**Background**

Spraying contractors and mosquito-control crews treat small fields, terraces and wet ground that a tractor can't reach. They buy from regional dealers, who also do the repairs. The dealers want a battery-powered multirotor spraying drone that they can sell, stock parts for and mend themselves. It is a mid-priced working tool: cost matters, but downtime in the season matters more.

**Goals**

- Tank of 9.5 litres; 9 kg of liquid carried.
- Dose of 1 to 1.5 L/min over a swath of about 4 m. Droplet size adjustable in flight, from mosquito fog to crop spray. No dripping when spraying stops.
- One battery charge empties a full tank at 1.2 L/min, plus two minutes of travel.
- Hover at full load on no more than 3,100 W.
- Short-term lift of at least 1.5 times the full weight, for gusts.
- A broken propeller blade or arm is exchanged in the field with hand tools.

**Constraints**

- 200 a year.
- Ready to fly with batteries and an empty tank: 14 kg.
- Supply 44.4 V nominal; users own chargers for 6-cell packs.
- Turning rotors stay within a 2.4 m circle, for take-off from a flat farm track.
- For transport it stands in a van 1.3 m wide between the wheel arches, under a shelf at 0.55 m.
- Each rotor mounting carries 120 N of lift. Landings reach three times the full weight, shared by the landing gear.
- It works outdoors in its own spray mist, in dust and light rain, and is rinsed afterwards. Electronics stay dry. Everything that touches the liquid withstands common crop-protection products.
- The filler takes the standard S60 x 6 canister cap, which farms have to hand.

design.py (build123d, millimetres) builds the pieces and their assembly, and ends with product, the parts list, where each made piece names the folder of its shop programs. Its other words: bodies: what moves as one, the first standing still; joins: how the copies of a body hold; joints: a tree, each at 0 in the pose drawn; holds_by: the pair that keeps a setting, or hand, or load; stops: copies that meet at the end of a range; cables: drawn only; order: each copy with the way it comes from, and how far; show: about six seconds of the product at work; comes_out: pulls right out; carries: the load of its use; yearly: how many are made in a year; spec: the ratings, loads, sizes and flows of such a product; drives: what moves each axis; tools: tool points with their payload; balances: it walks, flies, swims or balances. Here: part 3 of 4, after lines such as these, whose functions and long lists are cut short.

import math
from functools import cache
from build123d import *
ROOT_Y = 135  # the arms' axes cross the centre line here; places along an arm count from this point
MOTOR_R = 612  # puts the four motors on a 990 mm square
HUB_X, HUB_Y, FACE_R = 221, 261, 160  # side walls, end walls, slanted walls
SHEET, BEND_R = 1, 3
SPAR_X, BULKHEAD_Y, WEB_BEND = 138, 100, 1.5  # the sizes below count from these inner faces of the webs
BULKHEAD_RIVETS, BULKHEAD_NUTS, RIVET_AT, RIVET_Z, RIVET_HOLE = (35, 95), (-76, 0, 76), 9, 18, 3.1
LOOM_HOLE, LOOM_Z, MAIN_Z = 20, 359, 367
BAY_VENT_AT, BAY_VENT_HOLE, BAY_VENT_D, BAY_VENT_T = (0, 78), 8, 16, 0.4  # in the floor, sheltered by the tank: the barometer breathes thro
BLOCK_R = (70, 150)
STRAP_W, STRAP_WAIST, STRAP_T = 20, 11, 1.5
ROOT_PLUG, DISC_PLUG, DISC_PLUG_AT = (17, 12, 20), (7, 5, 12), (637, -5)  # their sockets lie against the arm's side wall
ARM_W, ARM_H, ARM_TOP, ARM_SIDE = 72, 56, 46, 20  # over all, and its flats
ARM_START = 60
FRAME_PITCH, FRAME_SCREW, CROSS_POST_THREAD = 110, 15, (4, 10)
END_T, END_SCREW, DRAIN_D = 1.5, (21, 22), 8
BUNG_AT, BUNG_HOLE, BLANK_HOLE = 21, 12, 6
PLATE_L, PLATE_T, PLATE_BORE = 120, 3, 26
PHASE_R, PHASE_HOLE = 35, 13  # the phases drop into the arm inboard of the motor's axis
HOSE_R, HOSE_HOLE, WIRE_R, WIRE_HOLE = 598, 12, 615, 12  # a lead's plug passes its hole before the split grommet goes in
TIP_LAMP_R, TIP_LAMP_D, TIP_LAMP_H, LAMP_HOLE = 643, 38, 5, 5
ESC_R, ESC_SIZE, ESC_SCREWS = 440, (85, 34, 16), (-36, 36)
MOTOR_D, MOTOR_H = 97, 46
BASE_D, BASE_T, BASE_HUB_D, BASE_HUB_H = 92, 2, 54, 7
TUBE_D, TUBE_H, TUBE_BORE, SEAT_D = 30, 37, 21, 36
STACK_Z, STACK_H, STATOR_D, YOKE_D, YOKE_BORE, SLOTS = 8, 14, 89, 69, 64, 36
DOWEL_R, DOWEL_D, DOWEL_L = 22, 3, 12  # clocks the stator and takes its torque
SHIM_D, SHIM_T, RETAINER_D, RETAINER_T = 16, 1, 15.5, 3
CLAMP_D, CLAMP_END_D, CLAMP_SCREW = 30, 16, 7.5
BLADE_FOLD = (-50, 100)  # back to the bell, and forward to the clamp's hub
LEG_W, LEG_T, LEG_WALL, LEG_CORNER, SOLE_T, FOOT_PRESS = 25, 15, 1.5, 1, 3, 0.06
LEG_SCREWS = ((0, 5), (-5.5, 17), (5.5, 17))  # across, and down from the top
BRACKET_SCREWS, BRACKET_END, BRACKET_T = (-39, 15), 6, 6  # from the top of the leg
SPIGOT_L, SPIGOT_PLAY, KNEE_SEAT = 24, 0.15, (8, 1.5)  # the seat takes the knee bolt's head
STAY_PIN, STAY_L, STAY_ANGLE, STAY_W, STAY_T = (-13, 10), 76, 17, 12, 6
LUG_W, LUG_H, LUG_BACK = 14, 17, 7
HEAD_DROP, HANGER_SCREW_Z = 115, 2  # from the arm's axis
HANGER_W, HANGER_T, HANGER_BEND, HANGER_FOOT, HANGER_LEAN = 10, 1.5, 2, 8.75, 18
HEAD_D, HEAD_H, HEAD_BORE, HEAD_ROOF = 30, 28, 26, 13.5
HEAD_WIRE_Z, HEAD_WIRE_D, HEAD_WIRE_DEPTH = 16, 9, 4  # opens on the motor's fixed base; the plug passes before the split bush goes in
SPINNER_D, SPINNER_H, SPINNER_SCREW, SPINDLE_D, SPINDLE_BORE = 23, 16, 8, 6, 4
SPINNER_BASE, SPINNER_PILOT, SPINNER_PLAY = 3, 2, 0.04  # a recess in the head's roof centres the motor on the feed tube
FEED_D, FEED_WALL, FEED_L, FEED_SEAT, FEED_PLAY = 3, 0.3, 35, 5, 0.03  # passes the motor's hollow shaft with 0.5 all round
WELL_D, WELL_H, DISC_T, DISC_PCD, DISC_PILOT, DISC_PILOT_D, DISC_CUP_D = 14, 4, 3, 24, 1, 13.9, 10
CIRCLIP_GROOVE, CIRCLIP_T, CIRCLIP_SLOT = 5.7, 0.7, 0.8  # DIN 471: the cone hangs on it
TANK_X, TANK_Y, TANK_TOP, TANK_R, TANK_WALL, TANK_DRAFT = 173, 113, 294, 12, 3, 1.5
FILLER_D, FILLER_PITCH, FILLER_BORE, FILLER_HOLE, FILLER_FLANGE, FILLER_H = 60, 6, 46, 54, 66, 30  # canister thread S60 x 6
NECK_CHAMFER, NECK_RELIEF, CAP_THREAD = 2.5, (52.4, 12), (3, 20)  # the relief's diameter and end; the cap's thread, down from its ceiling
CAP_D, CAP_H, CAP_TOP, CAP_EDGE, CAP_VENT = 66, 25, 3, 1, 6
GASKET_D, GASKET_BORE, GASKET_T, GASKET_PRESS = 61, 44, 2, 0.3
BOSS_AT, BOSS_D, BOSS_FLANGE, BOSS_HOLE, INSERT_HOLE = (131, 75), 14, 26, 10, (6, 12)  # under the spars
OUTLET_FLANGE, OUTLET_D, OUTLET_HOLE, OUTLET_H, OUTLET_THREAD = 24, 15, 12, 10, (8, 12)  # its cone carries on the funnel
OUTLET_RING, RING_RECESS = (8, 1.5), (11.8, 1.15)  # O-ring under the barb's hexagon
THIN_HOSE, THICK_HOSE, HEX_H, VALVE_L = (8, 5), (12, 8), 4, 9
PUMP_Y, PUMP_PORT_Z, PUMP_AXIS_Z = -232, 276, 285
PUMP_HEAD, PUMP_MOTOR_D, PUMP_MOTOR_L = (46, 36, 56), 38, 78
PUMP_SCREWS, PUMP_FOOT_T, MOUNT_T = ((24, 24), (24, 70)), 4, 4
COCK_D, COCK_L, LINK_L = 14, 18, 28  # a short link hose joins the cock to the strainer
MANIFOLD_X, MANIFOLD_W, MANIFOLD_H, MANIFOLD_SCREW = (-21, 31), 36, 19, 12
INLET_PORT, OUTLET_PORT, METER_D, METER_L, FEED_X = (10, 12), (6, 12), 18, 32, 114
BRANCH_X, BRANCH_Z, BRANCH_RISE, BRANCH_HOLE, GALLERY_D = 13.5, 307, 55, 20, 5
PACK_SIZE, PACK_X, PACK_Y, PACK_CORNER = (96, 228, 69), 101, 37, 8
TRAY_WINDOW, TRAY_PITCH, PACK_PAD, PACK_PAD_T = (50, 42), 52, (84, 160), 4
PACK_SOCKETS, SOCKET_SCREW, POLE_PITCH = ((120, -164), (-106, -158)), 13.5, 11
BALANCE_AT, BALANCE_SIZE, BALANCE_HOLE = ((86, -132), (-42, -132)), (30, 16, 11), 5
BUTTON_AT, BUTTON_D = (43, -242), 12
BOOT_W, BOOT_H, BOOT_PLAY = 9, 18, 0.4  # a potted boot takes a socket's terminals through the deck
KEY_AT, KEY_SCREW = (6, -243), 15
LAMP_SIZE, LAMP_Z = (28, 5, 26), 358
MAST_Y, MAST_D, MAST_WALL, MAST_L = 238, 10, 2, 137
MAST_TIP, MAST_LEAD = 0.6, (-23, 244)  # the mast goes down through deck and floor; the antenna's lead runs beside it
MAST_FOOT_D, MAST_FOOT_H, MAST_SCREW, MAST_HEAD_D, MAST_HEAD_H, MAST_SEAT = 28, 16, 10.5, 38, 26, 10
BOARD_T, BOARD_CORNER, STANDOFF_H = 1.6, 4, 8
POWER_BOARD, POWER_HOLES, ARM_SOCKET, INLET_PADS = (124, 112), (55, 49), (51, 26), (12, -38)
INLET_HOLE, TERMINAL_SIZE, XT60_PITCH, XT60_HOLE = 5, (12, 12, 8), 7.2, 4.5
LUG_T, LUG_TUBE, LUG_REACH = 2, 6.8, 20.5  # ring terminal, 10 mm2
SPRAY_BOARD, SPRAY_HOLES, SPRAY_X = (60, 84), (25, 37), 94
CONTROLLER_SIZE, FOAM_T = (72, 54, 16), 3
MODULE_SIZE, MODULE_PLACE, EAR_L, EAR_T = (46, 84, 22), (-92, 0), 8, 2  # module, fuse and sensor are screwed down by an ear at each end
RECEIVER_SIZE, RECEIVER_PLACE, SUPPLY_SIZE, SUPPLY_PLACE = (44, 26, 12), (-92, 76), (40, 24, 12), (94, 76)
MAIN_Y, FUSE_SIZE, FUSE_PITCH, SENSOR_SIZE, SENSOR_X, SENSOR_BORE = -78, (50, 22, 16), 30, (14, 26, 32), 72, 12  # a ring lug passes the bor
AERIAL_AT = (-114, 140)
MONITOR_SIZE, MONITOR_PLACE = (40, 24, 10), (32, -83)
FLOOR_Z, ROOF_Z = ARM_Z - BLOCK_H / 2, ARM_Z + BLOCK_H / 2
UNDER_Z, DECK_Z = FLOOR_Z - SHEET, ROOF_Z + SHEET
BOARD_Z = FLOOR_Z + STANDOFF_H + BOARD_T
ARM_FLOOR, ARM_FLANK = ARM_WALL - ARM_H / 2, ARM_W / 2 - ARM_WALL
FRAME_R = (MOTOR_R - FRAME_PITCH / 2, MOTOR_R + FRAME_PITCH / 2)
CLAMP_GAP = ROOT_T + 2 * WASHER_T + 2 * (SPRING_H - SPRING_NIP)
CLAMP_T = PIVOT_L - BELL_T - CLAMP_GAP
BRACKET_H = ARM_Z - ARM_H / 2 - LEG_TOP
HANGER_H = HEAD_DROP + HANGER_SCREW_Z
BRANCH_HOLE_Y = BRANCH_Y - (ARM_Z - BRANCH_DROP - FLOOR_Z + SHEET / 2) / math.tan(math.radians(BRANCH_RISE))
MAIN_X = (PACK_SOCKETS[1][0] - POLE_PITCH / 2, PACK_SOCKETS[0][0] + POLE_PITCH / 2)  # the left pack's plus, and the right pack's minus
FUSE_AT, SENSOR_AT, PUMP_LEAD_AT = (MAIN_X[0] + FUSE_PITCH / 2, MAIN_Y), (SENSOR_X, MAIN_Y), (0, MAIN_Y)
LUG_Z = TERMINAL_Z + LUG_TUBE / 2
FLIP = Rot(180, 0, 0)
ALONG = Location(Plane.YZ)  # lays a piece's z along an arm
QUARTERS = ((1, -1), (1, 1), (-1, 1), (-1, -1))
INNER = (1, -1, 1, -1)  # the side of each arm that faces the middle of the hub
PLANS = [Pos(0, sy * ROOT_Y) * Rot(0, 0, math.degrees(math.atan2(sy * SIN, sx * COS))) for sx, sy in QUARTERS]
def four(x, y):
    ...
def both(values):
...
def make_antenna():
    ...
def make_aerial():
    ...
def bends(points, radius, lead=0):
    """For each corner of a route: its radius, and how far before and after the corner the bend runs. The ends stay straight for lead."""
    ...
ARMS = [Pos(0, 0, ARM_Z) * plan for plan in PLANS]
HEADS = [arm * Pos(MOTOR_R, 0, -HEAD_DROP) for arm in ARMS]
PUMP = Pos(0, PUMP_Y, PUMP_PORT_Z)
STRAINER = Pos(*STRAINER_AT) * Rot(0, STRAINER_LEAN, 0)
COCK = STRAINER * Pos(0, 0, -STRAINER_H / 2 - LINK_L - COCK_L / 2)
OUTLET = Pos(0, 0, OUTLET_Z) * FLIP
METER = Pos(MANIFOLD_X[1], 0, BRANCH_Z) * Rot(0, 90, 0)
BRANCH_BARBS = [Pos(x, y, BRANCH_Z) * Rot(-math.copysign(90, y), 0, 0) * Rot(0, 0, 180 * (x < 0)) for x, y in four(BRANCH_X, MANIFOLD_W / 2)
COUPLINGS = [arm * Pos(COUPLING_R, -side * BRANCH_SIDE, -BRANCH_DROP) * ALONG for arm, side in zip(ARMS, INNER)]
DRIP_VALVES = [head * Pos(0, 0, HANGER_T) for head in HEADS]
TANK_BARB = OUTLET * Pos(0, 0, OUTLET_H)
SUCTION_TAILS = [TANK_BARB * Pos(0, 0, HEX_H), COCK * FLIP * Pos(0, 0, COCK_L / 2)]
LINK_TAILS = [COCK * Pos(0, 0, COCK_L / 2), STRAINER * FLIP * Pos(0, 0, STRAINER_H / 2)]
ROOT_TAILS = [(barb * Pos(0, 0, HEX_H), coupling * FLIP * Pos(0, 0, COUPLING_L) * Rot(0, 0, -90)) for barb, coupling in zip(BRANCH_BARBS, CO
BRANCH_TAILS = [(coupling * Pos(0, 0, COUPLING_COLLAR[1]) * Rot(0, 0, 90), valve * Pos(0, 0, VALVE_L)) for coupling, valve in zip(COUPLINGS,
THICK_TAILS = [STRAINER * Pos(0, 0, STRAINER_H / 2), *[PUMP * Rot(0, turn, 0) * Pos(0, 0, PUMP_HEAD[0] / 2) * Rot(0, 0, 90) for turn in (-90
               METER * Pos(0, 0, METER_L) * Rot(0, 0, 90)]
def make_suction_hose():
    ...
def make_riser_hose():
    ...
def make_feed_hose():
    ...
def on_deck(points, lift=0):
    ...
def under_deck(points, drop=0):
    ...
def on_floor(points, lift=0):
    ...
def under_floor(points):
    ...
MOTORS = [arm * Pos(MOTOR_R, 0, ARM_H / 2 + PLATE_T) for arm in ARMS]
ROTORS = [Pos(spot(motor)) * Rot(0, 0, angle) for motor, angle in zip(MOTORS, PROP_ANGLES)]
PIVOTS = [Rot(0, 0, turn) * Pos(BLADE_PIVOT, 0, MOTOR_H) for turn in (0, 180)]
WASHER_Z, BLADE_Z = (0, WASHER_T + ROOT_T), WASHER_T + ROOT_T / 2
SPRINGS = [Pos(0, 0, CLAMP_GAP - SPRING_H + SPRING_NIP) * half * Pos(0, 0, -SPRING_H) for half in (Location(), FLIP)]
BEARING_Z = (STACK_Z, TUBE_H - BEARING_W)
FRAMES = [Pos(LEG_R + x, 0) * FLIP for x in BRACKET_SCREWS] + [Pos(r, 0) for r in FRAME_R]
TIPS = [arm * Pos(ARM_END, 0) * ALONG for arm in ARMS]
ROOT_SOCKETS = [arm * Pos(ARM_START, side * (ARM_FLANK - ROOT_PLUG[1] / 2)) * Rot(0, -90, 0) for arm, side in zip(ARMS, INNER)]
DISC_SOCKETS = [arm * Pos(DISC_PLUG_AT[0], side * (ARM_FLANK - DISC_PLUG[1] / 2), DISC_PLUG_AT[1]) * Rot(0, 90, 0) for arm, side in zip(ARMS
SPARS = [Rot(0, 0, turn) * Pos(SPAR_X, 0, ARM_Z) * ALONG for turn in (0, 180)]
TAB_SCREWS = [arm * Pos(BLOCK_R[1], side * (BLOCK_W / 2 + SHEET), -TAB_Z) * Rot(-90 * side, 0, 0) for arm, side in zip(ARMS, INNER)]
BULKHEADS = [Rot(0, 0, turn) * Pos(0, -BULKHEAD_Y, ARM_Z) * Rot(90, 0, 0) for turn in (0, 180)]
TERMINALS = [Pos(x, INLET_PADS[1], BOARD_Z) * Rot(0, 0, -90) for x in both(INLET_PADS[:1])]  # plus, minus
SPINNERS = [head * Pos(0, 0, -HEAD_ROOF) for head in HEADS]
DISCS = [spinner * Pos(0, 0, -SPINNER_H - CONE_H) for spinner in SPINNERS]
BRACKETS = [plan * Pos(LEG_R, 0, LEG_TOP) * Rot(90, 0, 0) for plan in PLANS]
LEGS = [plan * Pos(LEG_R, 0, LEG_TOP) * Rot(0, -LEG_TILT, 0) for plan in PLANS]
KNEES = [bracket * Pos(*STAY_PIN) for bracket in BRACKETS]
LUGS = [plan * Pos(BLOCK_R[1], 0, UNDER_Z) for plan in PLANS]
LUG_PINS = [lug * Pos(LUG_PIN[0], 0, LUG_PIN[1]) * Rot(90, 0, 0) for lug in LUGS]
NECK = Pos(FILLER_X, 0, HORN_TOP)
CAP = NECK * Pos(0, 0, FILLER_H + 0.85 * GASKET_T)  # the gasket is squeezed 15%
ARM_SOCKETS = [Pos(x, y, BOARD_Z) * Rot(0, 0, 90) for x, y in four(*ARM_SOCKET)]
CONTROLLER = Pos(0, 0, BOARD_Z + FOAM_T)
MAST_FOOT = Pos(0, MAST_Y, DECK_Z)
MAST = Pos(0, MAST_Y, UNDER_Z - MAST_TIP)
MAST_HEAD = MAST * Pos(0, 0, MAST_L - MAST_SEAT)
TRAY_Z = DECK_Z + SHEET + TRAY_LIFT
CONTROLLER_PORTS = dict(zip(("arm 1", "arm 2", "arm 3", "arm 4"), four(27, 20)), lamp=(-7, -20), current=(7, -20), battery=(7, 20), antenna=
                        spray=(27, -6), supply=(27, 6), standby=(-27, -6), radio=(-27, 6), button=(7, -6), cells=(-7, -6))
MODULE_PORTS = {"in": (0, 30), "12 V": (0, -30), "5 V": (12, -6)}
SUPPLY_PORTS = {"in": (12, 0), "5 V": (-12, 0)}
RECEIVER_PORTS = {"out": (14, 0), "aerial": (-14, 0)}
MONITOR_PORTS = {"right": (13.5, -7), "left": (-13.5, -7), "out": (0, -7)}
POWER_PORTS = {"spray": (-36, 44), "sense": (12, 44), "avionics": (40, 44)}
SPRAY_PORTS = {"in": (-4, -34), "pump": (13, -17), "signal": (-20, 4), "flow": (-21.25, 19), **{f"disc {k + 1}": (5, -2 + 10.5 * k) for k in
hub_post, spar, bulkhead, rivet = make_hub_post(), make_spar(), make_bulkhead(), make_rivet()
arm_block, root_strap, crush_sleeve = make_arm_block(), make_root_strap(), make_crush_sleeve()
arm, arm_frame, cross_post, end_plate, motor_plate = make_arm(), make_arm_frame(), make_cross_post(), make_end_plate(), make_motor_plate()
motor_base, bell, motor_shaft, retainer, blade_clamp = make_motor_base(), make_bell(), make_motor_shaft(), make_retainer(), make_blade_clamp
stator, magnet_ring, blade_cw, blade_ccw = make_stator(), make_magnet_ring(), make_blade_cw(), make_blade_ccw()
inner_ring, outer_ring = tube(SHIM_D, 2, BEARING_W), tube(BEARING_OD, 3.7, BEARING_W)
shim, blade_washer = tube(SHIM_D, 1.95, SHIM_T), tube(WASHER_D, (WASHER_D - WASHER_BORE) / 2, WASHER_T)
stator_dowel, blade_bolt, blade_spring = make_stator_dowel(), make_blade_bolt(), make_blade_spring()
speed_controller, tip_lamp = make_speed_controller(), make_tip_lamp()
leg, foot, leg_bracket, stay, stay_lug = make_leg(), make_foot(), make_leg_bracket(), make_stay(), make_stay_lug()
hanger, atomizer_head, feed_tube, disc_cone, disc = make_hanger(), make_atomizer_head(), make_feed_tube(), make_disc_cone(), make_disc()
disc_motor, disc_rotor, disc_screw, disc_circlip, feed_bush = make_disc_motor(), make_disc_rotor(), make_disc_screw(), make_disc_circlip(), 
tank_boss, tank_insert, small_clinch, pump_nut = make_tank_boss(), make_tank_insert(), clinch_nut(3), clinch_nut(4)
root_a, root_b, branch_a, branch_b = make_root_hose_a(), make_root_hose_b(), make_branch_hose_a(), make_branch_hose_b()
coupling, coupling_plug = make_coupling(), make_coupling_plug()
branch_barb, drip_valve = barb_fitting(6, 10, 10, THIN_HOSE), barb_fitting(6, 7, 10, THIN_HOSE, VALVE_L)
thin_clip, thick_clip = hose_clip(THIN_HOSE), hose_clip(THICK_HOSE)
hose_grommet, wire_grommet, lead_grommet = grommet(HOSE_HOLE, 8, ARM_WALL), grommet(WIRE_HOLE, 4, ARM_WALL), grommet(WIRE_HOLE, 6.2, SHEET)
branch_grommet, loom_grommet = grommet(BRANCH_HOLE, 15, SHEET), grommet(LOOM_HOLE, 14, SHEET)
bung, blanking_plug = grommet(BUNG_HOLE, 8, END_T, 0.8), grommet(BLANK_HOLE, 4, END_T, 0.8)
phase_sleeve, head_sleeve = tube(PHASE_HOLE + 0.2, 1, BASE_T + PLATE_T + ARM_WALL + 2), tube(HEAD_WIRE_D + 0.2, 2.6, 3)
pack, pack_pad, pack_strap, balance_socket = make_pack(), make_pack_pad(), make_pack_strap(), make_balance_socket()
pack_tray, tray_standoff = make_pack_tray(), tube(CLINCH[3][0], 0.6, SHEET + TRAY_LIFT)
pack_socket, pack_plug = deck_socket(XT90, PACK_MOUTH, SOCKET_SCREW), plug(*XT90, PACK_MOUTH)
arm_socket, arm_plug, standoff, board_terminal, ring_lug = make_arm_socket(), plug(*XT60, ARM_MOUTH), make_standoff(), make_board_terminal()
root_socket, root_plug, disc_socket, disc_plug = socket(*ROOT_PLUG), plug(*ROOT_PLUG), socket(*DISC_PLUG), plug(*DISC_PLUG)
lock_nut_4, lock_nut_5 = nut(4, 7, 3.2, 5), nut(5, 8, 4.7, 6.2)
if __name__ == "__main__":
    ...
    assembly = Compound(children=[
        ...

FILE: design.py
        Pos(0, 0, ROOF_Z) * make_deck(),  # Deck-1
        Pos(0, 0, DECK_Z) * make_hatch(),  # Hatch-1
        *[p * hub_post for p in on_floor(POSTS)],  # Hub post
        *[p * button_screw(3, 8) for p in under_floor(POSTS) + on_deck(POSTS)],  # Post screw
        *[p * spar for p in SPARS],  # Spar
        *[p * button_screw(4, 6) for p in TAB_SCREWS],  # Spar screw
        *[p * bulkhead for p in BULKHEADS],  # Bulkhead
        *[p * rivet for p in under_floor(FLOOR_RIVETS) + [p * Pos(x, y, SHEET) for p in SPARS for x, y in four(BULKHEAD_Y + RIVET_AT, RIVET_Z)]],  # Rivet
        *[p * Pos(x, y, SHEET) * loom_grommet for p in BULKHEADS for x, y in LOOM_HOLES],  # Loom grommet
        *[p * lead_grommet for p in [BULKHEADS[0] * Pos(x, y, SHEET) for x, y in MAIN_HOLES] + on_floor([PUMP_LEAD_AT])],  # Lead grommet
        Pos(0, 0, ROOF_Z) * make_hatch_seal(),  # Hatch seal-1
        Pos(*BAY_VENT_AT, FLOOR_Z) * make_bay_vent(),  # Bay vent-1
        *[p * button_screw(3, 5) for p in on_deck(RIM_SCREWS, SHEET) + on_deck(TAIL_SCREWS)],  # Rim screw
        *[p * small_clinch for p in under_deck(LEDGE_SCREWS, SHEET) + on_floor(MANIFOLD_MOUNTS) + under_floor(UNIT_SCREWS)],  # Clinch nut
        *[p * Pos(r, 0) * half * ALONG * arm_block for half in (FLIP, Location()) for p in ARMS for r in BLOCK_R],  # Arm block
        *[p * button_screw(4, 8) for p in under_floor(BLOCK_SCREWS) + on_deck(BLOCK_SCREWS)],  # Block screw
        *[p * Pos(sum(BLOCK_R) / 2, 0, DECK_Z) * root_strap for p in PLANS],  # Root strap
        *[p * cap_screw(5, 75) for p in on_deck(ROOT_BOLTS, STRAP_T)],  # Root bolt
        *[p * lock_nut_5 for p in under_floor(ROOT_BOLTS[::2])],  # Root nut

        *[p * arm for p in ARMS],  # Arm
        *[p * Pos(r, 0, ARM_FLOOR) * crush_sleeve for p in ARMS for r in BLOCK_R],  # Crush sleeve
        *[p * Pos(ESC_R, 0, ARM_FLOOR) * speed_controller for p in ARMS],  # Speed controller
        *[p * Pos(ESC_R + x, 0, -ARM_H / 2) * FLIP * button_screw(3, 5) for p in ARMS for x in ESC_SCREWS],  # Controller screw
        *[p * place * ALONG * arm_frame for p in ARMS for place in FRAMES],  # Arm frame
        *[p * Pos(MOTOR_R, ARM_W / 2, HANGER_SCREW_Z) * Rot(90, 0, 0) * cross_post for p in ARMS],  # Cross post
        *[p * end_plate for p in TIPS],  # End plate
        *[p * Pos(x, y, END_T) * button_screw(3, 8) for p in TIPS for x, y in four(*END_SCREW)],  # End screw
        *[p * Pos(BUNG_AT, 0, END_T) * bung for p in TIPS],  # Bung
        *[p * Pos(-BUNG_AT, 0, END_T) * blanking_plug for p in TIPS],  # Blanking plug
        *[p * root_socket for p in ROOT_SOCKETS],  # Root socket
        *[p * root_plug for p in ROOT_SOCKETS],  # Root plug
        *[p * disc_socket for p in DISC_SOCKETS],  # Disc socket
        *[p * disc_plug for p in DISC_SOCKETS],  # Disc plug
        *[p * Pos(TIP_LAMP_R, 0, -ARM_H / 2) * tip_lamp for p in ARMS],  # Tip lamp
        *[p * Pos(HOSE_R, 0, -ARM_H / 2) * FLIP * hose_grommet for p in ARMS],  # Hose grommet
        *[p * Pos(WIRE_R, 0, -ARM_H / 2) * FLIP * wire_grommet for p in ARMS],  # Wire grommet
        *[p * wire_grommet for p in [BULKHEADS[1] * Pos(x, y, SHEET) for x, y in MAIN_HOLES] + on_deck([MAST_LEAD])],  # Wire grommet

        *[p * Pos(0, 0, -PLATE_T) * motor_plate for p in MOTORS],  # Motor plate
        *[p * Pos(-PHASE_R, 0, BASE_T + 1) * FLIP * phase_sleeve for p in MOTORS],  # Phase sleeve
        *[p * Pos(x, y) * button_screw(4, 12) for p in MOTORS for x, y in four(FRAME_PITCH / 2, FRAME_SCREW)],  # Plate screw
        *[p * Pos(x, y, -PLATE_T) * FLIP * button_screw(4, 10) for p in MOTORS for x, y in BASE_SCREWS],  # Base screw
        *[p * motor_base for p in MOTORS],  # Motor base
        *[p * Pos(DOWEL_R, 0) * stator_dowel for p in MOTORS],  # Stator dowel
        *[p * stator for p in MOTORS],  # Stator
        *[p * Pos(0, 0, z) * outer_ring for p in MOTORS for z in BEARING_Z],  # Outer ring
        *[p * Pos(0, 0, z) * inner_ring for p in ROTORS for z in BEARING_Z],  # Inner ring
        *[p * bell for p in ROTORS],  # Bell
        *[p * magnet_ring for p in ROTORS],  # Magnet ring
        *[p * motor_shaft for p in ROTORS],  # Motor shaft
        *[p * Pos(0, 0, TUBE_H) * shim for p in ROTORS],  # Shim
        *[p * Pos(0, 0, STACK_Z - RETAINER_T) * retainer for p in ROTORS],  # Retainer
        *[p * Pos(0, 0, STACK_Z - RETAINER_T) * FLIP * button_screw(5, 12) for p in ROTORS],  # Retainer screw
        *[p * q * Pos(0, 0, BLADE_Z) * blade_cw for p in ROTORS[::2] for q in PIVOTS],  # Blade CW
        *[p * q * Pos(0, 0, BLADE_Z) * blade_ccw for p in ROTORS[1::2] for q in PIVOTS],  # Blade CCW
        *[p * q * Pos(0, 0, z) * blade_washer for p in ROTORS for z in WASHER_Z for q in PIVOTS],  # Blade washer
        *[p * Pos(0, 0, MOTOR_H) * blade_clamp for p in ROTORS],  # Blade clamp
        *[p * q * spring * blade_spring for p in ROTORS for spring in SPRINGS for q in PIVOTS],  # Blade spring
        *[p * q * Pos(0, 0, CLAMP_GAP + CLAMP_T) * FLIP * blade_bolt for p in ROTORS for q in PIVOTS],  # Blade bolt
        *[p * q * Pos(0, 0, CLAMP_GAP + CLAMP_T) * lock_nut_5 for p in ROTORS for q in PIVOTS],  # Blade nut
        *[p * Pos(x, y, MOTOR_H + CLAMP_GAP + CLAMP_T) * button_screw(3, 18) for p in ROTORS for x, y in four(CLAMP_SCREW, CLAMP_SCREW)],  # Clamp screw

        *[p * leg_bracket for p in BRACKETS],  # Leg bracket
        *[p * Pos(x, BRACKET_H - BRACKET_T) * Rot(90, 0, 0) * button_screw(4, 16) for p in BRACKETS for x in BRACKET_SCREWS],  # Bracket screw
        *[p * leg for p in LEGS],  # Leg
        *[p * foot for p in LEGS],  # Foot
        *[p * Pos(LEG_T / 2, y, -z) * Rot(0, 90, 0) * button_screw(3, 10) for p in LEGS for y, z in LEG_SCREWS],  # Leg screw
        *[p * Rot(0, 0, -STAY_ANGLE) * Pos(-STAY_L / 2, 0, -STAY_T / 2) * stay for p in KNEES],  # Stay
        *[p * stay_lug for p in LUGS],  # Stay lug
        *[p * Pos(0, 0, LEG_W / 2 - KNEE_SEAT[1]) * button_screw(4, 30) for p in KNEES],  # Knee bolt
        *[p * Pos(0, 0, LUG_W / 2) * button_screw(4, 20) for p in LUG_PINS],  # Lug bolt
        *[p * FLIP * Pos(0, 0, w / 2) * lock_nut_4 for pins, w in ((KNEES, LEG_W), (LUG_PINS, LUG_W)) for p in pins],  # Stay nut

        *[p * hanger for p in HEADS],  # Hanger
        *[p * Pos(0, 0, HANGER_H) * Rot(a, 0, 0) * Pos(0, 0, ARM_W / 2 + HANGER_T) * button_screw(4, 10) for p in HEADS for a in (-90, 90)],  # Hanger screw
        *[p * atomizer_head for p in HEADS],  # Atomizer head
        *[p * Pos(s * SPINNER_SCREW, 0) * cap_screw(2, 16) for p in HEADS for s in (-1, 1)],  # Head screw
        *[p * Pos(-HEAD_D / 2 - 0.5, 0, -HEAD_WIRE_Z) * ALONG * head_sleeve for p in HEADS],  # Head sleeve
        *[p * feed_bush for p in HEADS],  # Feed bush
        *[p * Pos(0, 0, FEED_SEAT - HEAD_ROOF - FEED_L) * feed_tube for p in HEADS],  # Feed tube
        *[p * disc_motor for p in SPINNERS],  # Disc motor
        *[p * disc_rotor for p in SPINNERS],  # Disc rotor
        *[p * disc_cone for p in DISCS],  # Disc cone
        *[p * disc for p in DISCS],  # Disc
        *[p * Pos(0, 0, WELL_H - CIRCLIP_T) * Rot(0, 0, 90) * disc_circlip for p in DISCS],  # Disc circlip
        *[p * Pos(x, y, -DISC_T) * FLIP * disc_screw for p in DISCS for x, y in DISC_SCREWS],  # Disc screw

        Location() * make_tank(),  # Tank-1
        NECK * make_filler_neck(),  # Filler neck-1
        CAP * make_cap(),  # Cap-1
        CAP * Pos(0, 0, -GASKET_T) * make_cap_gasket(),  # Cap gasket-1
        CAP * Pos(0, 0, CAP_TOP) * make_vent_valve(),  # Vent valve-1
        OUTLET * make_tank_outlet(),  # Tank outlet-1
        TANK_BARB * barb_fitting(*OUTLET_THREAD, 13, THIN_HOSE),  # Tank barb-1

        TANK_BARB * Pos(0, 0, -RING_RECESS[1] / 2) * make_outlet_ring(),  # Outlet ring-1
        *[Pos(x, y, TANK_TOP) * tank_boss for x, y in four(*BOSS_AT)],  # Tank boss
        *[Pos(x, y, UNDER_Z) * tank_insert for x, y in four(*BOSS_AT)],  # Tank insert
        *[p * button_screw(5, 10) for p in on_floor(four(*BOSS_AT), SHEET)],  # Tank screw
        STRAINER * make_strainer(),  # Strainer-1
        COCK * make_cock(),  # Cock-1
        PUMP * make_pump(),  # Pump-1
        PUMP * make_pump_rotor(),  # Pump rotor-1
        *[p * pump_nut for p in on_floor(PUMP_MOUNTS)],  # Pump nut
        *[p * Pos(0, 0, MOUNT_T + PUMP_FOOT_T) * button_screw(4, 12) for p in under_floor(PUMP_MOUNTS)],  # Pump screw
        Pos(0, 0, BRANCH_Z) * make_manifold(),  # Manifold-1
        *[p * Pos(0, 0, MANIFOLD_H) * button_screw(3, 25) for p in under_floor(MANIFOLD_MOUNTS)],  # Manifold screw
        METER * make_flow_meter(),  # Flow meter-1
        *[p * branch_barb for p in BRANCH_BARBS],  # Barb
        *[p * coupling for p in COUPLINGS],  # Coupling
        *[p * coupling_plug for p in COUPLINGS],  # Coupling plug
        *[p * drip_valve for p in DRIP_VALVES],  # Drip valve
        *[p * branch_grommet for p in on_floor(four(BRANCH_X, BRANCH_HOLE_Y))],  # Branch grommet
        Location() * make_suction_hose(),  # Suction hose-1
        LINK_TAILS[0] * tube(THIN_HOSE[0], (THIN_HOSE[0] - THIN_HOSE[1]) / 2, LINK_L),  # Link hose-1
        Location() * make_riser_hose(),  # Riser hose-1
        Location() * make_feed_hose(),  # Feed hose-1
        *[Rot(0, 0, turn) * root_a for turn in (0, 180)],  # Root hose A
        *[Rot(0, 0, turn) * root_b for turn in (0, 180)],  # Root hose B
        *[Rot(0, 0, turn) * branch_a for turn in (0, 180)],  # Branch hose A
        *[Rot(0, 0, turn) * branch_b for turn in (0, 180)],  # Branch hose B
        *[p * thin_clip for tails in (*BRANCH_TAILS, *ROOT_TAILS, SUCTION_TAILS, LINK_TAILS) for p in tails],  # Small clip
        *[p * thick_clip for p in THICK_TAILS],  # Large clip

        *[p * standoff for p in on_floor(STANDOFFS)],  # Standoff
        *[p * button_screw(3, 5) for p in under_floor(STANDOFFS) + on_floor(STANDOFFS, STANDOFF_H + BOARD_T)],  # Board screw
        Pos(0, 0, BOARD_Z - BOARD_T) * make_power_board(),  # Power board-1
        Pos(SPRAY_X, 0, BOARD_Z - BOARD_T) * make_spray_board(),  # Spray board-1
        *[p * arm_socket for p in ARM_SOCKETS],  # Arm socket
        *[p * arm_plug for p in ARM_SOCKETS],  # Arm plug
        *[p * board_terminal for p in TERMINALS],  # Board terminal
        *[p * Pos(0, 0, TERMINAL_SIZE[2]) * ring_lug for p in TERMINALS],  # Ring lug
        *[p * Pos(0, 0, TERMINAL_SIZE[2] + LUG_T) * button_screw(6, 8) for p in TERMINALS],  # Terminal screw
        Pos(0, 0, BOARD_Z) * make_controller_pad(),  # Controller pad-1
        CONTROLLER * cased(CONTROLLER_SIZE, CONTROLLER_PORTS.values()),  # Flight controller-1
        Pos(*MODULE_PLACE, FLOOR_Z) * cased(MODULE_SIZE, MODULE_PORTS.values(), ears=True),  # Power module-1
        Pos(*SUPPLY_PLACE, FLOOR_Z) * cased(SUPPLY_SIZE, SUPPLY_PORTS.values()),  # Avionics supply-1
        Pos(*RECEIVER_PLACE, FLOOR_Z) * cased(RECEIVER_SIZE, RECEIVER_PORTS.values()),  # Receiver-1
        Pos(*MONITOR_PLACE, FLOOR_Z) * cased(MONITOR_SIZE, MONITOR_PORTS.values()),  # Cell monitor-1
        Pos(*FUSE_AT, FLOOR_Z) * cased(FUSE_SIZE, [(s * FUSE_PITCH / 2, 0) for s in (-1, 1)], (12, 12), ears=True),  # Main fuse-1
        Pos(*SENSOR_AT, FLOOR_Z) * make_current_sensor(),  # Current sensor-1
        *[p * button_screw(3, 5) for p in on_floor(UNIT_SCREWS, EAR_T)],  # Unit screw
        Pos(*AERIAL_AT, UNDER_Z) * make_aerial(),  # Aerial-1
        Pos(*AERIAL_AT, FLOOR_Z) * nut(6, 10, 3.2),  # Aerial nut-1

        *[p * tray_standoff for p in on_deck(TRAY_MOUNTS)],  # Tray standoff
        *[Pos(x, y, TRAY_Z) * pack_tray for x, y in TRAYS],  # Pack tray
        *[Pos(x, y, TRAY_Z + SHEET) * button_screw(3, 4) for x, y in TRAY_MOUNTS],  # Tray screw
        *[Pos(x, y, TRAY_Z + SHEET) * pack_pad for x, y in TRAYS],  # Pack pad
        *[Pos(x, PACK_Y, TRAY_Z + SHEET + PACK_PAD_T) * pack for x, _ in TRAYS],  # Pack
        *[Pos(x, y, TRAY_Z) * pack_strap for x, y in BELTS],  # Pack strap
        *[p * pack_socket for p in on_deck(PACK_SOCKETS)],  # Pack socket
        *[p * pack_plug for p in on_deck(PACK_SOCKETS)],  # Pack plug
        *[p * balance_socket for p in on_deck(BALANCE_AT)],  # Balance socket
        Pos(*KEY_AT, DECK_Z) * deck_socket(KEY_SIZE, KEY_MOUTH, KEY_SCREW),  # Key socket-1
        Pos(*KEY_AT, DECK_Z) * plug(KEY_SIZE[0] - 2, KEY_SIZE[1] - 2, KEY_SIZE[2], KEY_MOUTH, KEY_SIZE[:2]),  # Arming key-1
        *[p * button_screw(3, 5) for p in under_deck(SOCKET_SCREWS + KEY_SCREWS + MAST_SCREWS)],  # Deck screw
        Pos(*BUTTON_AT, DECK_Z) * make_safety_button(),  # Safety button-1
        under_deck([BUTTON_AT])[0] * nut(BUTTON_D, 14, 2),  # Button nut-1
        Pos(0, -HUB_Y, LAMP_Z) * make_status_lamp(),  # Status lamp-1
        MAST_FOOT * make_mast_foot(),  # Mast foot-1
        MAST * make_mast(),  # Mast-1
        MAST_HEAD * make_mast_head(),  # Mast head-1
        MAST_HEAD * Pos(0, 0, MAST_HEAD_H) * make_antenna(),  # Antenna-1
    ])


# ======== Wiring ========

def lead(d, finish, *points):
    """A cable on the frame, with its corners bent."""
    points = [Vector(p) for p in points]
    ways = [(b - a).normalized() for a, b in zip(points, points[1:])]
    through = [(points[0], ways[0])]
    for corner, before, after, (_, run) in zip(points[1:], ways, ways[1:], bends(points, 3.3 * d) if len(points) > 2 else ()):
        through += [(corner - before * run, before), (corner + after * run, after)]
    through.append((points[-1], ways[-1]))
    return {"d": d, "finish": finish, "through": [["frame", [round(v, 2) for v in p], [round(v, 3) for v in way]] for p, way in through]}


def twin(d, finish, points, place=Location()):
    """Two cores side by side; the return is black. A signal lead of three or more cores is drawn so too"""
    shift = Vector(way(place, 1, 1, 1)) * (0.36 * d)
    return [lead(d, colour, *[Vector(p) + shift * side for p in points]) for colour, side in ((finish, 1), (BLACK, -1))]


def hop(start, end, z, *via):
    """A route that stands up from one socket, crosses the hub at height z, and drops into another."""
    return [start, *[(*p[:2], z) for p in (start, *via, end)], end]


RED, BLACK, WHITE, BROWN = "#c0281e plastic", "black rubber", "white plastic", "#8a3a22 plastic"
LOW_RUN, HIGH_RUN, CORE = FLOOR_Z + 36, FLOOR_Z + 49, 2.1  # a loom's four leads lie so far from its middle
LOOM_X, LOOM_SLACK = ARM_SOCKET[0], 92  # a hairpin in the wet bay lets an arm come 135 out, with its plug clear of the hub
LOOM_ROUTE = [(LOOM_X, BULKHEAD_Y - 20, LOOM_Z), (LOOM_X, BULKHEAD_Y + 19, LOOM_Z), (LOOM_SLACK, BULKHEAD_Y + 19, LOOM_Z),
              (LOOM_SLACK, BULKHEAD_Y + 11, FLOOR_Z + 9), (30, BULKHEAD_Y + 11, FLOOR_Z + 9)]


def ports_at(ports, x, y, z):
    return {name: (x + u, y + v, z) for name, (u, v) in ports.items()}


CONTROLLER_AT = ports_at(CONTROLLER_PORTS, 0, 0, BOARD_Z + FOAM_T + CONTROLLER_SIZE[2])
MODULE_AT, SUPPLY_AT = ports_at(MODULE_PORTS, *MODULE_PLACE, FLOOR_Z + MODULE_SIZE[2]), ports_at(SUPPLY_PORTS, *SUPPLY_PLACE, FLOOR_Z + SUPPLY_SIZE[2])
RECEIVER_AT = ports_at(RECEIVER_PORTS, *RECEIVER_PLACE, FLOOR_Z + RECEIVER_SIZE[2])
MONITOR_AT = ports_at(MONITOR_PORTS, *MONITOR_PLACE, FLOOR_Z + MONITOR_SIZE[2])
POWER_AT, SPRAY_AT = ports_at(POWER_PORTS, 0, 0, BOARD_Z), ports_at(SPRAY_PORTS, SPRAY_X, 0, BOARD_Z)


def arm_cables(k):
    """Each lead runs from the dry bay to the arm's root plug, and on from its socket."""
    (sx, sy), side, plug_y = QUARTERS[k], INNER[k], ARM_FLANK - ROOT_PLUG[1] / 2
    at = lambda r, across, z: spot(ARMS[k], r, side * across, z)
    esc_in, esc_out, esc_z = ESC_R - ESC_SIZE[0] / 2, ESC_R + ESC_SIZE[0] / 2, ARM_FLOOR + ESC_SIZE[2] / 2

    def to_plug(start, rise, u, v):
        route = [(sx * (x + u * CORE), sy * (y + u * v * CORE), z + v * CORE) for x, y, z in LOOM_ROUTE]
        return [start, (*tuple(start)[:2], rise), *route, *[at(ARM_START - ROOT_PLUG[2] - back, plug_y + u * CORE, v * CORE) for back in (18, 0)]]

    def from_socket(u, v):
        return [at(ARM_START + ROOT_PLUG[2] + ahead, across + u * CORE, v * CORE) for ahead, across in ((0, plug_y), (15, plug_y), (60, 20), (220, 20))]

    cables = []
    for finish, pole in ((RED, -1), (BLACK, 1)):
        start, corner = spot(ARM_SOCKETS[k], pole * XT60_PITCH / 2, 0, 2 * XT60[2]), -pole * sy
        cables += [lead(4, finish, *to_plug(start, HIGH_RUN + CORE * (corner - 1), corner, corner)),
                   lead(4, finish, *from_socket(corner, corner), *[at(esc_in - back, corner * 5, esc_z) for back in (25, 0)])]
    cables += twin(1.4, WHITE, to_plug(CONTROLLER_AT[f"arm {k + 1}"], LOOM_Z - CORE, 1, -1))
    cables += twin(1.4, WHITE, [*from_socket(1, -1), at(esc_in - 25, 12, esc_z), at(esc_in, 12, esc_z)], ARMS[k])
    for across, finish in ((-3.5, RED), (0, BLACK), (3.5, "blue plastic")):
        coil = MOTOR_R - PHASE_R - 0.5
        cables.append(lead(3, finish, at(esc_out, across, esc_z), at(esc_out + 20, across, esc_z), at(esc_out + 50, across, 8), at(coil, across, 8),
                           at(coil, across, ARM_H / 2 + PLATE_T + STACK_Z)))
    cables += twin(1.4, RED, [at(esc_out, 10, esc_z), at(esc_out + 20, 10, esc_z), at(FRAME_R[0] - 20, 14, -14), at(WIRE_R, 14, -14),
                              at(TIP_LAMP_R, 0, -14), at(TIP_LAMP_R, 0, 1 - ARM_H / 2)], ARMS[k])
    (mouth, z), flank, wire_z = DISC_PLUG_AT, ARM_FLANK - DISC_PLUG[1] / 2, -HEAD_DROP - HEAD_ROOF - SPINNER_BASE / 2
    cables += twin(1.6, BROWN, to_plug(SPRAY_AT[f"disc {k + 1}"], HIGH_RUN + 4, -1, 1))
    cables += twin(1.6, BROWN, [*from_socket(-1, 1), at(FRAME_R[0] + 10, 22, z), at(MOTOR_R - 8, flank, z), at(mouth - DISC_PLUG[2], flank, z)], ARMS[k])
    return cables + twin(1.6, BROWN, [
        at(mouth + DISC_PLUG[2], flank, z), at(FRAME_R[1] - 9, flank, z), at(FRAME_R[1] - 9, 12, -9), at(WIRE_R, 0, -9), at(WIRE_R, 0, -40),
        at(MOTOR_R - 8, 14, -66), at(MOTOR_R - 26, 4, -104), at(MOTOR_R - 26, 0, wire_z - 4), at(MOTOR_R - SPINNER_D / 2, 0, wire_z)], ARMS[k])


def pack_cables(k):
    (x, y), middle, front = PACK_SOCKETS[k], (PACK_X, -PACK_X)[k], PACK_Y - PACK_SIZE[1] / 2 + 1
    rear, z, high = y + 1.5 * XT90[2], DECK_Z + XT90[1] / 2, DECK_Z + 18
    cables = [lead(5, finish, (middle + 10 + dx, front, high), (middle + 10 + dx, front - 8, high), (x + dx, rear + 8, z), (x + dx, rear, z))
              for finish, dx in ((RED, -POLE_PITCH / 2), (BLACK, POLE_PITCH / 2))]
    top, at, port = DECK_Z + BALANCE_SIZE[2], BALANCE_AT[k], MONITOR_AT[("right", "left")[k]]
    cables += twin(2, RED, [(middle - 22, front, top + 20), (middle - 22, front - 20, top + 20), (*at, top + 20), (*at, top)])
    inlet, outside, under = (1, -1)[k] * (LOOM_X - 5.5), -BULKHEAD_Y - 10, ROOF_Z - 6  # beside the loom, through its grommet
    return cables + twin(1.4, RED, [(*at, ROOF_Z), (*at, under), (inlet, outside, under), (inlet, outside, LOOM_Z), (inlet, port[1], LOOM_Z),
                                    *[(*port[:2], LOOM_Z)] * k, port])


def pole(at, side):
    """Where a lead leaves a deck socket's boot: plus at -x, minus at the cut corners."""
    return at[0] + side * POLE_PITCH / 2, at[1] + BOOT_W / 2, MAIN_Z


def main_cables():
    right, left = PACK_SOCKETS
    plus, minus = ([(x, y, LUG_Z) for y in (MAIN_Y, INLET_PADS[1] - LUG_REACH)] for x in both(INLET_PADS[:1]))
    fuse_in, fuse_out = ((FUSE_AT[0] + x, MAIN_Y, FLOOR_Z + FUSE_SIZE[2]) for x in both([FUSE_PITCH / 2]))
    links = [(pole(left, 1), pole(KEY_AT, -1)), (pole(KEY_AT, 1), pole(right, -1))]
    return [
        lead(6, RED, pole(left, -1), (MAIN_X[0], MAIN_Y, MAIN_Z), fuse_in), lead(6, RED, fuse_out, (*fuse_out[:2], LOOM_Z), *plus),
        *[lead(6, finish, start, *[(p[0], -BULKHEAD_Y - 26, MAIN_Z) for p in (start, end)], end) for finish, (start, end) in zip((BLACK, RED), links)],
        lead(6, BLACK, pole(right, 1), (MAIN_X[1], MAIN_Y, MAIN_Z), (SENSOR_X + 23, MAIN_Y, LUG_Z), *minus)]


def hub_cables():
    def rear(x):
        return [(-x, BULKHEAD_Y + y) for y in (-14, 26)]

    def front(side):
        return [(side * LOOM_X, -BULKHEAD_Y + 14), (side * LOOM_X, -BULKHEAD_Y - 8), (side * 6, -ROOT_Y), (side * 6, KEY_AT[1] + 20)]

    lamp, motor_end, meter_x = CONTROLLER_AT["lamp"], PUMP_Y + PUMP_HEAD[1] / 2 + PUMP_MOTOR_L, MANIFOLD_X[1] + METER_L / 2
    pump_hole, meter_hole = ((PUMP_LEAD_AT[0] + off, PUMP_LEAD_AT[1] - off) for off in (-0.7, 1.3))
    return [
        *twin(2.5, RED, hop(POWER_AT["spray"], MODULE_AT["in"], LOW_RUN - 2)),
        *twin(3.5, RED, hop(MODULE_AT["12 V"], SPRAY_AT["in"], LOW_RUN - 2, (-60, -52), (60, -52))),
        *twin(2, RED, hop(POWER_AT["avionics"], SUPPLY_AT["in"], LOW_RUN - 8)),
        *twin(2, RED, hop(SUPPLY_AT["5 V"], CONTROLLER_AT["supply"], LOW_RUN, (70, 14))),
        *twin(2, RED, hop(MODULE_AT["5 V"], CONTROLLER_AT["standby"], LOW_RUN)),
        *twin(1.4, WHITE, hop(POWER_AT["sense"], CONTROLLER_AT["battery"], LOW_RUN)),
        *twin(1.4, WHITE, hop((*SENSOR_AT, FLOOR_Z + SENSOR_SIZE[2]), CONTROLLER_AT["current"], HIGH_RUN + 4)),
        *twin(1.4, WHITE, hop(MONITOR_AT["out"], CONTROLLER_AT["cells"], LOW_RUN + 4)),
        *twin(1.6, WHITE, hop(RECEIVER_AT["out"], CONTROLLER_AT["radio"], LOW_RUN, (-66, 14))),
        *twin(1.6, WHITE, hop(CONTROLLER_AT["spray"], SPRAY_AT["signal"], LOW_RUN)),
        lead(2, BLACK, *hop(RECEIVER_AT["aerial"], (*AERIAL_AT, UNDER_Z + 6), MAIN_Z, *rear(MAIN_X[1]))),
        *twin(1.6, BLACK, hop(CONTROLLER_AT["antenna"], (*MAST_LEAD, spot(MAST_HEAD).Z + MAST_HEAD_H), MAIN_Z, *rear(MAIN_X[0]), (0, BULKHEAD_Y + 26), (0, MAST_Y - 23))),
        *twin(1.4, RED, [lamp, *[(*p[:2], LOW_RUN) for p in (lamp, *front(-1))], (0, KEY_AT[1], LAMP_Z), (0, 1 - HUB_Y, LAMP_Z)]),
        *twin(1.4, WHITE, hop(CONTROLLER_AT["button"], (*BUTTON_AT, DECK_Z - 16), LOW_RUN, *front(1))),
        *twin(2, RED, [*hop(SPRAY_AT["pump"], (*pump_hole, BRANCH_Z - 3), LOW_RUN - 8, (66, -58), (16, -58)), (0, -TANK_Y + 3, BRANCH_Z - 3),
                       *[(0, motor_end + ahead, PUMP_AXIS_Z + 10) for ahead in (12, 0)]]),
        *twin(1.4, WHITE, [*hop(SPRAY_AT["flow"], (*meter_hole, BRANCH_Z - 8), LOW_RUN - 6, (66, -62), (16, -62)),
                           *[(x, -36, BRANCH_Z - 8) for x in (0, meter_x)], (meter_x, -20, BRANCH_Z), (meter_x, -METER_D / 2, BRANCH_Z)]),
    ]


# ======== The product ========

def one(name, k):
    return f"{name}-{k + 1}"


def some(name, count, k=0):
    """The k-th set of count copies."""
    return [one(name, k * count + i) for i in range(count)]


def blades(k):
    return some(("Blade CW", "Blade CCW")[k % 2], 2, k // 2)


def branch(k):
    return one(("Branch hose A", "Branch hose B")[k % 2], k // 2)


def root(k):
    return one(("Root hose A", "Root hose B")[k % 2], k // 2)


def put(copies, direction=None, travel=30):
    step = {"put": [copies] if isinstance(copies, str) else copies}
    return {**step, "from": direction, "travel": travel} if direction else step


def laid(copies, how="threaded"):
    return {**put(copies), "in_place": how}


def made(name, material, finish, **more):
    return {name: {"folder": name.lower().replace(" ", "_"), "material": material, "finish": finish, **more}}


def unit(name, material, finish, grams, **more):
    return {"bought": name, "material": material, "finish": finish, "grams": grams, **more}


def thread(d, pitch, start, end, male=False):
    return {"male": male, "d": d, "pitch": pitch, "from": list(start), "to": list(end)}


UP, DOWN = [0, 0, 1], [0, 0, -1]
PLATE, BAR, EXTRUDED, ACETAL = "aluminium 5052-H32", "aluminium 6061-T6", "aluminium 6063-T6", "acetal (POM)"
STAINLESS, FREE_CUTTING, WETTED, EPDM = "stainless steel 304", "stainless steel 303", "stainless steel 316", "rubber EPDM"
BLACK_ANODISED = "#17181a anodised"
COAL, TANK_WHITE, YELLOW, CARBON = "#17181a paint", "#e6e2da plastic", "#e8b02a plastic", "#3b414e plastic"
SCREWS = {  # all that go into metal without a lock nut are set with threadlocker; joins name it only on the rotors
    "Post screw": "ISO7380 M3x8", "End screw": "ISO7380 M3x8", "Manifold screw": "ISO7380 M3x25", "Tray screw": "ISO7380 M3x4",
    "Board screw": "ISO7380 M3x5", "Deck screw": "ISO7380 M3x5", "Rim screw": "ISO7380 M3x5", "Controller screw": "ISO7380 M3x5", "Unit screw": "ISO7380 M3x5",
    "Leg screw": "ISO7380 M3x10", "Clamp screw": "ISO7380 M3x18", "Spar screw": "ISO7380 M4x6",
    "Block screw": "ISO7380 M4x8", "Base screw": "ISO7380 M4x10", "Hanger screw": "ISO7380 M4x10", "Pump screw": "ISO7380 M4x12",
    "Plate screw": "ISO7380 M4x12", "Bracket screw": "ISO7380 M4x16", "Lug bolt": "ISO7380 M4x20", "Knee bolt": "ISO7380 M4x30",
    "Tank screw": "ISO7380 M5x10", "Retainer screw": "ISO7380 M5x12", "Terminal screw": "ISO7380 M6x8", "Head screw": "ISO4762 M2x16",
    "Root bolt": "ISO4762 M5x75", "Root nut": "ISO7040 M5", "Blade nut": "ISO7040 M5", "Stay nut": "ISO10511 M4", "Aerial nut": "ISO4035 M6",
    "Disc screw": "TAPPING 2.2x9.5"}
BRIGHT = ("Root bolt", "Hanger screw", "Knee bolt", "Head screw", "Disc screw", "Terminal screw")
DISC_DRIVE = "hollow-shaft brushless outrunner motor 1806, 12 V 30 W, 10000 rpm, built-in driver with speed input, stainless bearings"
DIAPHRAGM_PUMP = "diaphragm pump with DC motor 12 V 30 W, 2.5 L/min, 4 bar with bypass, nylon head, FKM valves, rubber feet"
COUPLING = "shut-off hose coupling with thumb latch, tails 5 mm, polypropylene and FKM"
OUTRUNNER = "frameless outrunner motor 8914, 36 slots, 42 poles, 100 rpm/V, 45 A"
RUBBER = dict(material=EPDM, finish="black rubber", flexible=True)


def ear_threads(ears):
    return [thread(3, 0.5, (s * ears, 0, 0), (s * ears, 0, 4)) for s in (-1, 1)]


def hose_length(size, length):
    return {"bought": f"polyurethane hose {size[0]} x {size[1]}, {length} long", "material": "TPE", "finish": "#ddd6cf plastic", "flexible": True, "tube": size[0]}


def fitting(name, grams, d, length, pitch=1, finish="stainless steel", material=WETTED):
    """Those with a fine or M6 thread come with a captive sealing ring under the hexagon, left undrawn"""
    return unit(name, material, finish, grams, threads=[thread(d, pitch, (0, 0, 0), (0, 0, -length), True)])


def arm_steps(k):
    """Builds arm k with its motor, atomizer and leg, on the bench. Frames and controller are set from the nearer end, on a rod with a depth stop"""
    out, back, left, right = (way(ARMS[k], *v) for v in ((1, 0, 0), (-1, 0, 0), (0, 1, 0), (0, -1, 0)))
    n, frames = k + 1, some("Arm frame", 4, k)
    lower, upper = ([one(ring, 2 * k + i) for ring in ("Outer ring", "Inner ring")] for i in (0, 1))
    return [
        {"group": f"bell {n}", "steps": [  # then balanced to G6.3 on its shaft, with epoxy putty under the rim
            put(one("Bell", k)), put(one("Magnet ring", k), DOWN), put(one("Motor shaft", k), UP, 50), put(some("Blade bolt", 2, k), DOWN, 70),
            put(one("Shim", k), DOWN, 45)]},
        {"group": f"motor {n}", "steps": [
            put(one("Motor base", k)), put(upper, UP), put(one("Stator dowel", k), DOWN), put(one("Stator", k), UP, 45),
            put(f"@bell {n}", UP, 50),  # a tube anvil comes up through the empty lower seat and backs the upper inner ring
            put(lower, DOWN),  # pushed on by its inner ring, with the anvil on the shaft's pilot, so that no force goes through the balls
            put(one("Retainer", k), DOWN), put(one("Retainer screw", k), DOWN), put(one("Motor plate", k), DOWN),
            put(some("Base screw", 4, k) + [one("Phase sleeve", k)], DOWN)]},
        {"group": f"feed {n}", "steps": [put(one("Feed bush", k)), put(one("Feed tube", k), DOWN)]},
        {"group": f"atomizer {n}", "steps": [
            put(one("Atomizer head", k)), put(f"@feed {n}", DOWN),
            put([one("Disc motor", k), one("Disc rotor", k)], DOWN, 40), put(one("Head sleeve", k), back),
            put(some("Head screw", 2, k), UP), put(one("Hanger", k), UP), put(one("Drip valve", k), UP, 130),
            put(one("Disc cone", k), DOWN), put(one("Disc circlip", k), DOWN), put(one("Disc", k), DOWN), put(some("Disc screw", 3, k), DOWN)]},
        {"group": f"arm {n}", "steps": [
            put(one("Arm", k)), put(frames[1], back, 220), put(frames[0], back, 170), put(one("Leg bracket", k), DOWN), put(some("Bracket screw", 2, k), DOWN),
            put(one("Speed controller", k), out, 290), put(some("Controller screw", 2, k), DOWN), put(frames[2], out, 130),
            put([one("Hose grommet", k), one("Wire grommet", k)], DOWN), put(one("Disc socket", k), out, 55), laid(branch(k)),
            put(some("Crush sleeve", 2, k), UP, 60), put(one("Cross post", k), left, 80), put([one("Root socket", k), one("Coupling plug", k)], back, 40),
            put(f"@atomizer {n}", DOWN, 50), put(one("Hanger screw", 2 * k), left), put(one("Hanger screw", 2 * k + 1), right),
            laid(some("Small clip", 2, k), "opened"), put(one("Disc plug", k), out, 45), put(frames[3], out),
            put(f"@motor {n}", UP), put(some("Plate screw", 4, k), UP), put(one("End plate", k), out), put(some("End screw", 4, k), out),
            put([one("Bung", k), one("Blanking plug", k)], out), put(one("Tip lamp", k), DOWN),
            put(one("Leg", k), way(LEGS[k], 0, 0, -1)), put(some("Leg screw", 3, k), way(LEGS[k], 1, 0, 0)), put(one("Foot", k), way(LEGS[k], 0, 0, -1))]},
    ]


def web_steps(k):
    """Fits out a spar and a bulkhead."""
    outward, small = way(BULKHEADS[k], 0, 0, 1), (some("Lead grommet", 2), some("Wire grommet", 2, 2))[k]
    return [{"group": f"spar {k + 1}", "steps": [put(one("Spar", k)), put(SPAR_CLINCHES[k], DOWN)]},
            {"group": f"bulkhead {k + 1}", "steps": [put(one("Bulkhead", k)), put(BULKHEAD_CLINCHES[k], DOWN), put(some("Loom grommet", 2, k) + small, outward)]}]


def stay_steps(k):
    left, right = way(ARMS[k], 0, 1, 0), way(ARMS[k], 0, -1, 0)
    return [put(one("Stay", k), way(ARMS[k], -1, 0, -0.6), 25), put(one("Knee bolt", k), right, 40), put(one("Stay nut", k), left)]


def lug_steps(k):
    left, right = way(ARMS[k], 0, 1, 0), way(ARMS[k], 0, -1, 0)
    return [put(one("Lug bolt", k), right), put(one("Stay nut", 4 + k), left)]


def propeller_steps(k):
    washers, springs = some("Blade washer", 4, k), some("Blade spring", 4, k)
    return [put(copies, UP) for copies in (washers[:2], blades(k), washers[2:], springs[:2], springs[2:], one("Blade clamp", k),
                                           some("Clamp screw", 4, k) + some("Blade nut", 2, k))]


def arm_joins(k):
    return [
        *[[name, one("Arm", k), "glue"] for name in (one("Tip lamp", k), one("Root socket", k), one("Disc socket", k))],
        *[[name, one("Arm", k), "glue"] for name in (one("Cross post", k), *some("Crush sleeve", 2, k))],  # epoxy on the standing end only, set in line on a pin
        [one("Stator", k), one("Motor base", k), "glue"], [one("Stator dowel", k), one("Motor base", k), "press"],
        [one("Magnet ring", k), one("Bell", k), "glue"], [one("Motor shaft", k), one("Bell", k), "press"],
        [one("Outer ring", 2 * k), one("Motor base", k), "glue"],  # retaining compound; the thrust bears on the seat's shoulder
        [one("Outer ring", 2 * k + 1), one("Motor base", k), "press"],  # a light press with retaining compound
        *[[ring, one("Motor shaft", k), "press"] for ring in some("Inner ring", 2, k)],  # a push fit on the ground shaft
        [one("Retainer screw", k), one("Motor shaft", k), "glue"],  # threadlocker
        *[[bolt, one("Bell", k), "glue"] for bolt in some("Blade bolt", 2, k)],  # retaining compound, so that a blade is changed at the nuts and clamp screws alone
        [one("Phase sleeve", k), one("Motor plate", k), "press"], [one("Head sleeve", k), one("Atomizer head", k), "press"],
        [one("Feed bush", k), one("Atomizer head", k), "press"], [one("Feed tube", k), one("Feed bush", k), "braze"],
        [one("Foot", k), one("Leg", k), "press"],  # the plug grips by ribs, drawn plain
        [one("Tank boss", k), "Tank-1", "weld"],  # a spin weld, driven by a collet
        [one("Tank insert", k), one("Tank boss", k), "press"],  # knurled, and melted in
        [one("Pump nut", k), "Floor-1", "press"], [one("Arm socket", k), "Power board-1", "solder"],
        *[[one(f"{name} plug", k), one(f"{name} socket", k), "press"] for name in ("Arm", "Root", "Disc")]]  # plugged by hand


def rotor_body(k):
    singles = ("Bell", "Magnet ring", "Motor shaft", "Shim", "Retainer", "Retainer screw", "Blade clamp")
    sets = {"Inner ring": 2, "Blade bolt": 2, "Blade nut": 2, "Blade washer": 4, "Blade spring": 4, "Clamp screw": 4}
    return [one(name, k) for name in singles] + [copy for name, count in sets.items() for copy in some(name, count, k)]


def blade_joint(k, i):
    """A blade folds on its bolt for transport, against the light friction of its sprung washers; spinning pulls it straight."""
    name = f"blade {2 * k + i + 1}"
    return {"name": name, "type": "hinge", "on": f"rotor {k + 1}", "moves": name, "at": list(spot(ROTORS[k] * PIVOTS[i], z=BLADE_Z)), "axis": SENSE[k],
            "range": list(BLADE_FOLD), "holds_by": [one("Blade washer", 4 * k + 2 + i), blades(k)[i]]}


def spin(rotor, disc=0, pump=0):
    return {**{f"rotor {n}": rotor for n in (1, 2, 3, 4)}, **{f"disc {n}": disc for n in (1, 2, 3, 4)}, "pump": pump}


FOUR = range(4)
SENSE = (DOWN, UP, DOWN, UP)  # diagonal rotors turn the same way
SPAR_CLINCHES, BULKHEAD_CLINCHES = [some("Clinch nut", 6, k) for k in (0, 1)], [some("Clinch nut", 3, 4 + k) for k in (0, 1)]
FLOOR_CLINCHES = some("Clinch nut", len(LEDGE_SCREWS + MANIFOLD_MOUNTS + UNIT_SCREWS))[len(LEDGE_SCREWS):]
RIVETS = some("Rivet", len(FLOOR_RIVETS) + 8)
HOSE_ENDS = {  # the two tails of each hose, and its clips
    **{branch(k): ((one("Coupling plug", k), one("Drip valve", k)), some("Small clip", 2, k)) for k in FOUR},
    **{root(k): ((one("Barb", k), one("Coupling", k)), some("Small clip", 2, 4 + k)) for k in FOUR},
    "Suction hose-1": (("Tank barb-1", "Cock-1"), some("Small clip", 2, 8)), "Link hose-1": (("Cock-1", "Strainer-1"), some("Small clip", 2, 9)), "Riser hose-1": (("Strainer-1", "Pump-1"), some("Large clip", 2)),
    "Feed hose-1": (("Pump-1", "Flow meter-1"), some("Large clip", 2, 1))}
TAPED = {"Controller pad-1": "Power board-1", "Flight controller-1": "Controller pad-1", "Avionics supply-1": "Floor-1", "Receiver-1": "Floor-1",
         "Antenna-1": "Mast head-1", "Cell monitor-1": "Floor-1"}

SUMP, GALLERY = spot(OUTLET, z=-2 * TANK_R), (BRANCH_X, 0, BRANCH_Z)
# The spray board pulses the pump until the flow meter reads the dose, usually 1.2 L/min; flat out it would give about 1.8 L/min at 2 bar. No flow means an empty tank or a shut cock.
LIQUID_WAYS = [  # bar, from, to: one circuit, listed as filling, suction, delivery and four branches; the valves in it are drawn as open bores
    (0, spot(NECK), SUMP), (0, SUMP, spot(PUMP)), (1, spot(PUMP), GALLERY), *[(1, GALLERY, spot(place, z=WELL_H / 4)) for place in DISCS]]

product = {
    "name": "Four-rotor spraying drone",
    "yearly": 200,
    "balances": True,
    "pieces": {
        **made("Deck", PLATE, COAL), **made("Floor", PLATE, COAL), **made("Hatch", PLATE, COAL),
        **made("Spar", PLATE, "aluminium"), **made("Bulkhead", PLATE, "aluminium"), **made("Hub post", BAR, "#b02a24 anodised"),
        **made("Arm block", BAR, BLACK_ANODISED), **made("Root strap", STAINLESS, "stainless steel"),
        **made("Arm", EXTRUDED, COAL), **made("Crush sleeve", BAR, "aluminium"), **made("Arm frame", BAR, "aluminium"),
        **made("Cross post", BAR, "aluminium"), **made("End plate", PLATE, "#7a3c1e paint"), **made("Motor plate", PLATE, BLACK_ANODISED),
        **made("Motor base", BAR, BLACK_ANODISED), **made("Bell", BAR, BLACK_ANODISED), **made("Blade clamp", BAR, BLACK_ANODISED),
        **made("Motor shaft", FREE_CUTTING, "stainless steel"), **made("Retainer", STAINLESS, "stainless steel"),
        **made("Leg", EXTRUDED, "#dcdcdc paint"), **made("Leg bracket", BAR, BLACK_ANODISED), **made("Stay", BAR, BLACK_ANODISED), **made("Stay lug", BAR, BLACK_ANODISED),
        **made("Hanger", STAINLESS, "stainless steel"), **made("Feed tube", WETTED, "stainless steel"), **made("Feed bush", WETTED, "stainless steel"),
        **made("Atomizer head", BAR, BLACK_ANODISED), **made("Disc cone", ACETAL, "black plastic"), **made("Disc", ACETAL, "black plastic"),
        **made("Tank", "HDPE", TANK_WHITE), **made("Tank boss", "HDPE", TANK_WHITE), **made("Tank outlet", "HDPE", TANK_WHITE),

        **made("Filler neck", "HDPE", TANK_WHITE, threads=[thread(FILLER_D, FILLER_PITCH, (0, 0, FILLER_H), (0, 0, NECK_RELIEF[1]), True)]),
        **made("Cap gasket", EPDM, "black rubber"), **made("Manifold", ACETAL, "black plastic"),
        **made("Pack tray", PLATE, COAL), **made("Pack pad", "foam", "black rubber"), **made("Controller pad", "foam", "dark grey plastic"),
        **made("Mast foot", BAR, "aluminium"), **made("Mast", BAR, "aluminium"), **made("Mast head", BAR, "aluminium"),
        **made("Power board", "FR4", "black plastic"), **made("Spray board", "FR4", "green plastic"),

        **{name: {"bought": size, "finish": "stainless steel" if name in BRIGHT else "blackened steel"} for name, size in SCREWS.items()},
        "Blade bolt": unit("shoulder screw 6 x 20, M5, ISO 7379, 12.9", "alloy steel 12.9", "blackened steel", 8.2, threads=[thread(5, 0.8, (0, 0, -2.4), (0, 0, -9.5), True)]),
        "Blade washer": unit("plastic washer M6, 6.4 x 16 x 1, nylon", "PA6", "white nylon", 0.2),
        "Blade spring": unit("disc spring DIN 2093 C, 12.5 x 6.2 x 0.35, 151 N, stainless", "stainless spring steel 301", "stainless steel", 0.25, flexible=True),
        "Disc circlip": unit("shaft circlip DIN 471 6 x 0.7, groove 5.7 x 0.8, stainless", "stainless spring steel 301", "stainless steel", 0.14, flexible=True),
        "Tank insert": {"bought": "INSERT M5x8"}, "Clinch nut": {"bought": "CLINCH M3"}, "Pump nut": {"bought": "CLINCH M4"}, "Tray standoff": {"bought": "STANDOFF M3x3"},
        "Rivet": {"bought": "RIVET 3x2", "material": "aluminium", "finish": "aluminium"}, "Stator dowel": {"bought": "ISO2338 3x12"},
        # Ordered as 6901-2RS: the rubber seal on each side is left undrawn
        "Outer ring": {"bought": "BEARING 6901"}, "Inner ring": {"bought": "BEARING 6901"},
        "Shim": unit("shim washer 12 x 16 x 1, stainless", STAINLESS, "stainless steel", 0.7),  # picked from a set to leave 0.05 of end float
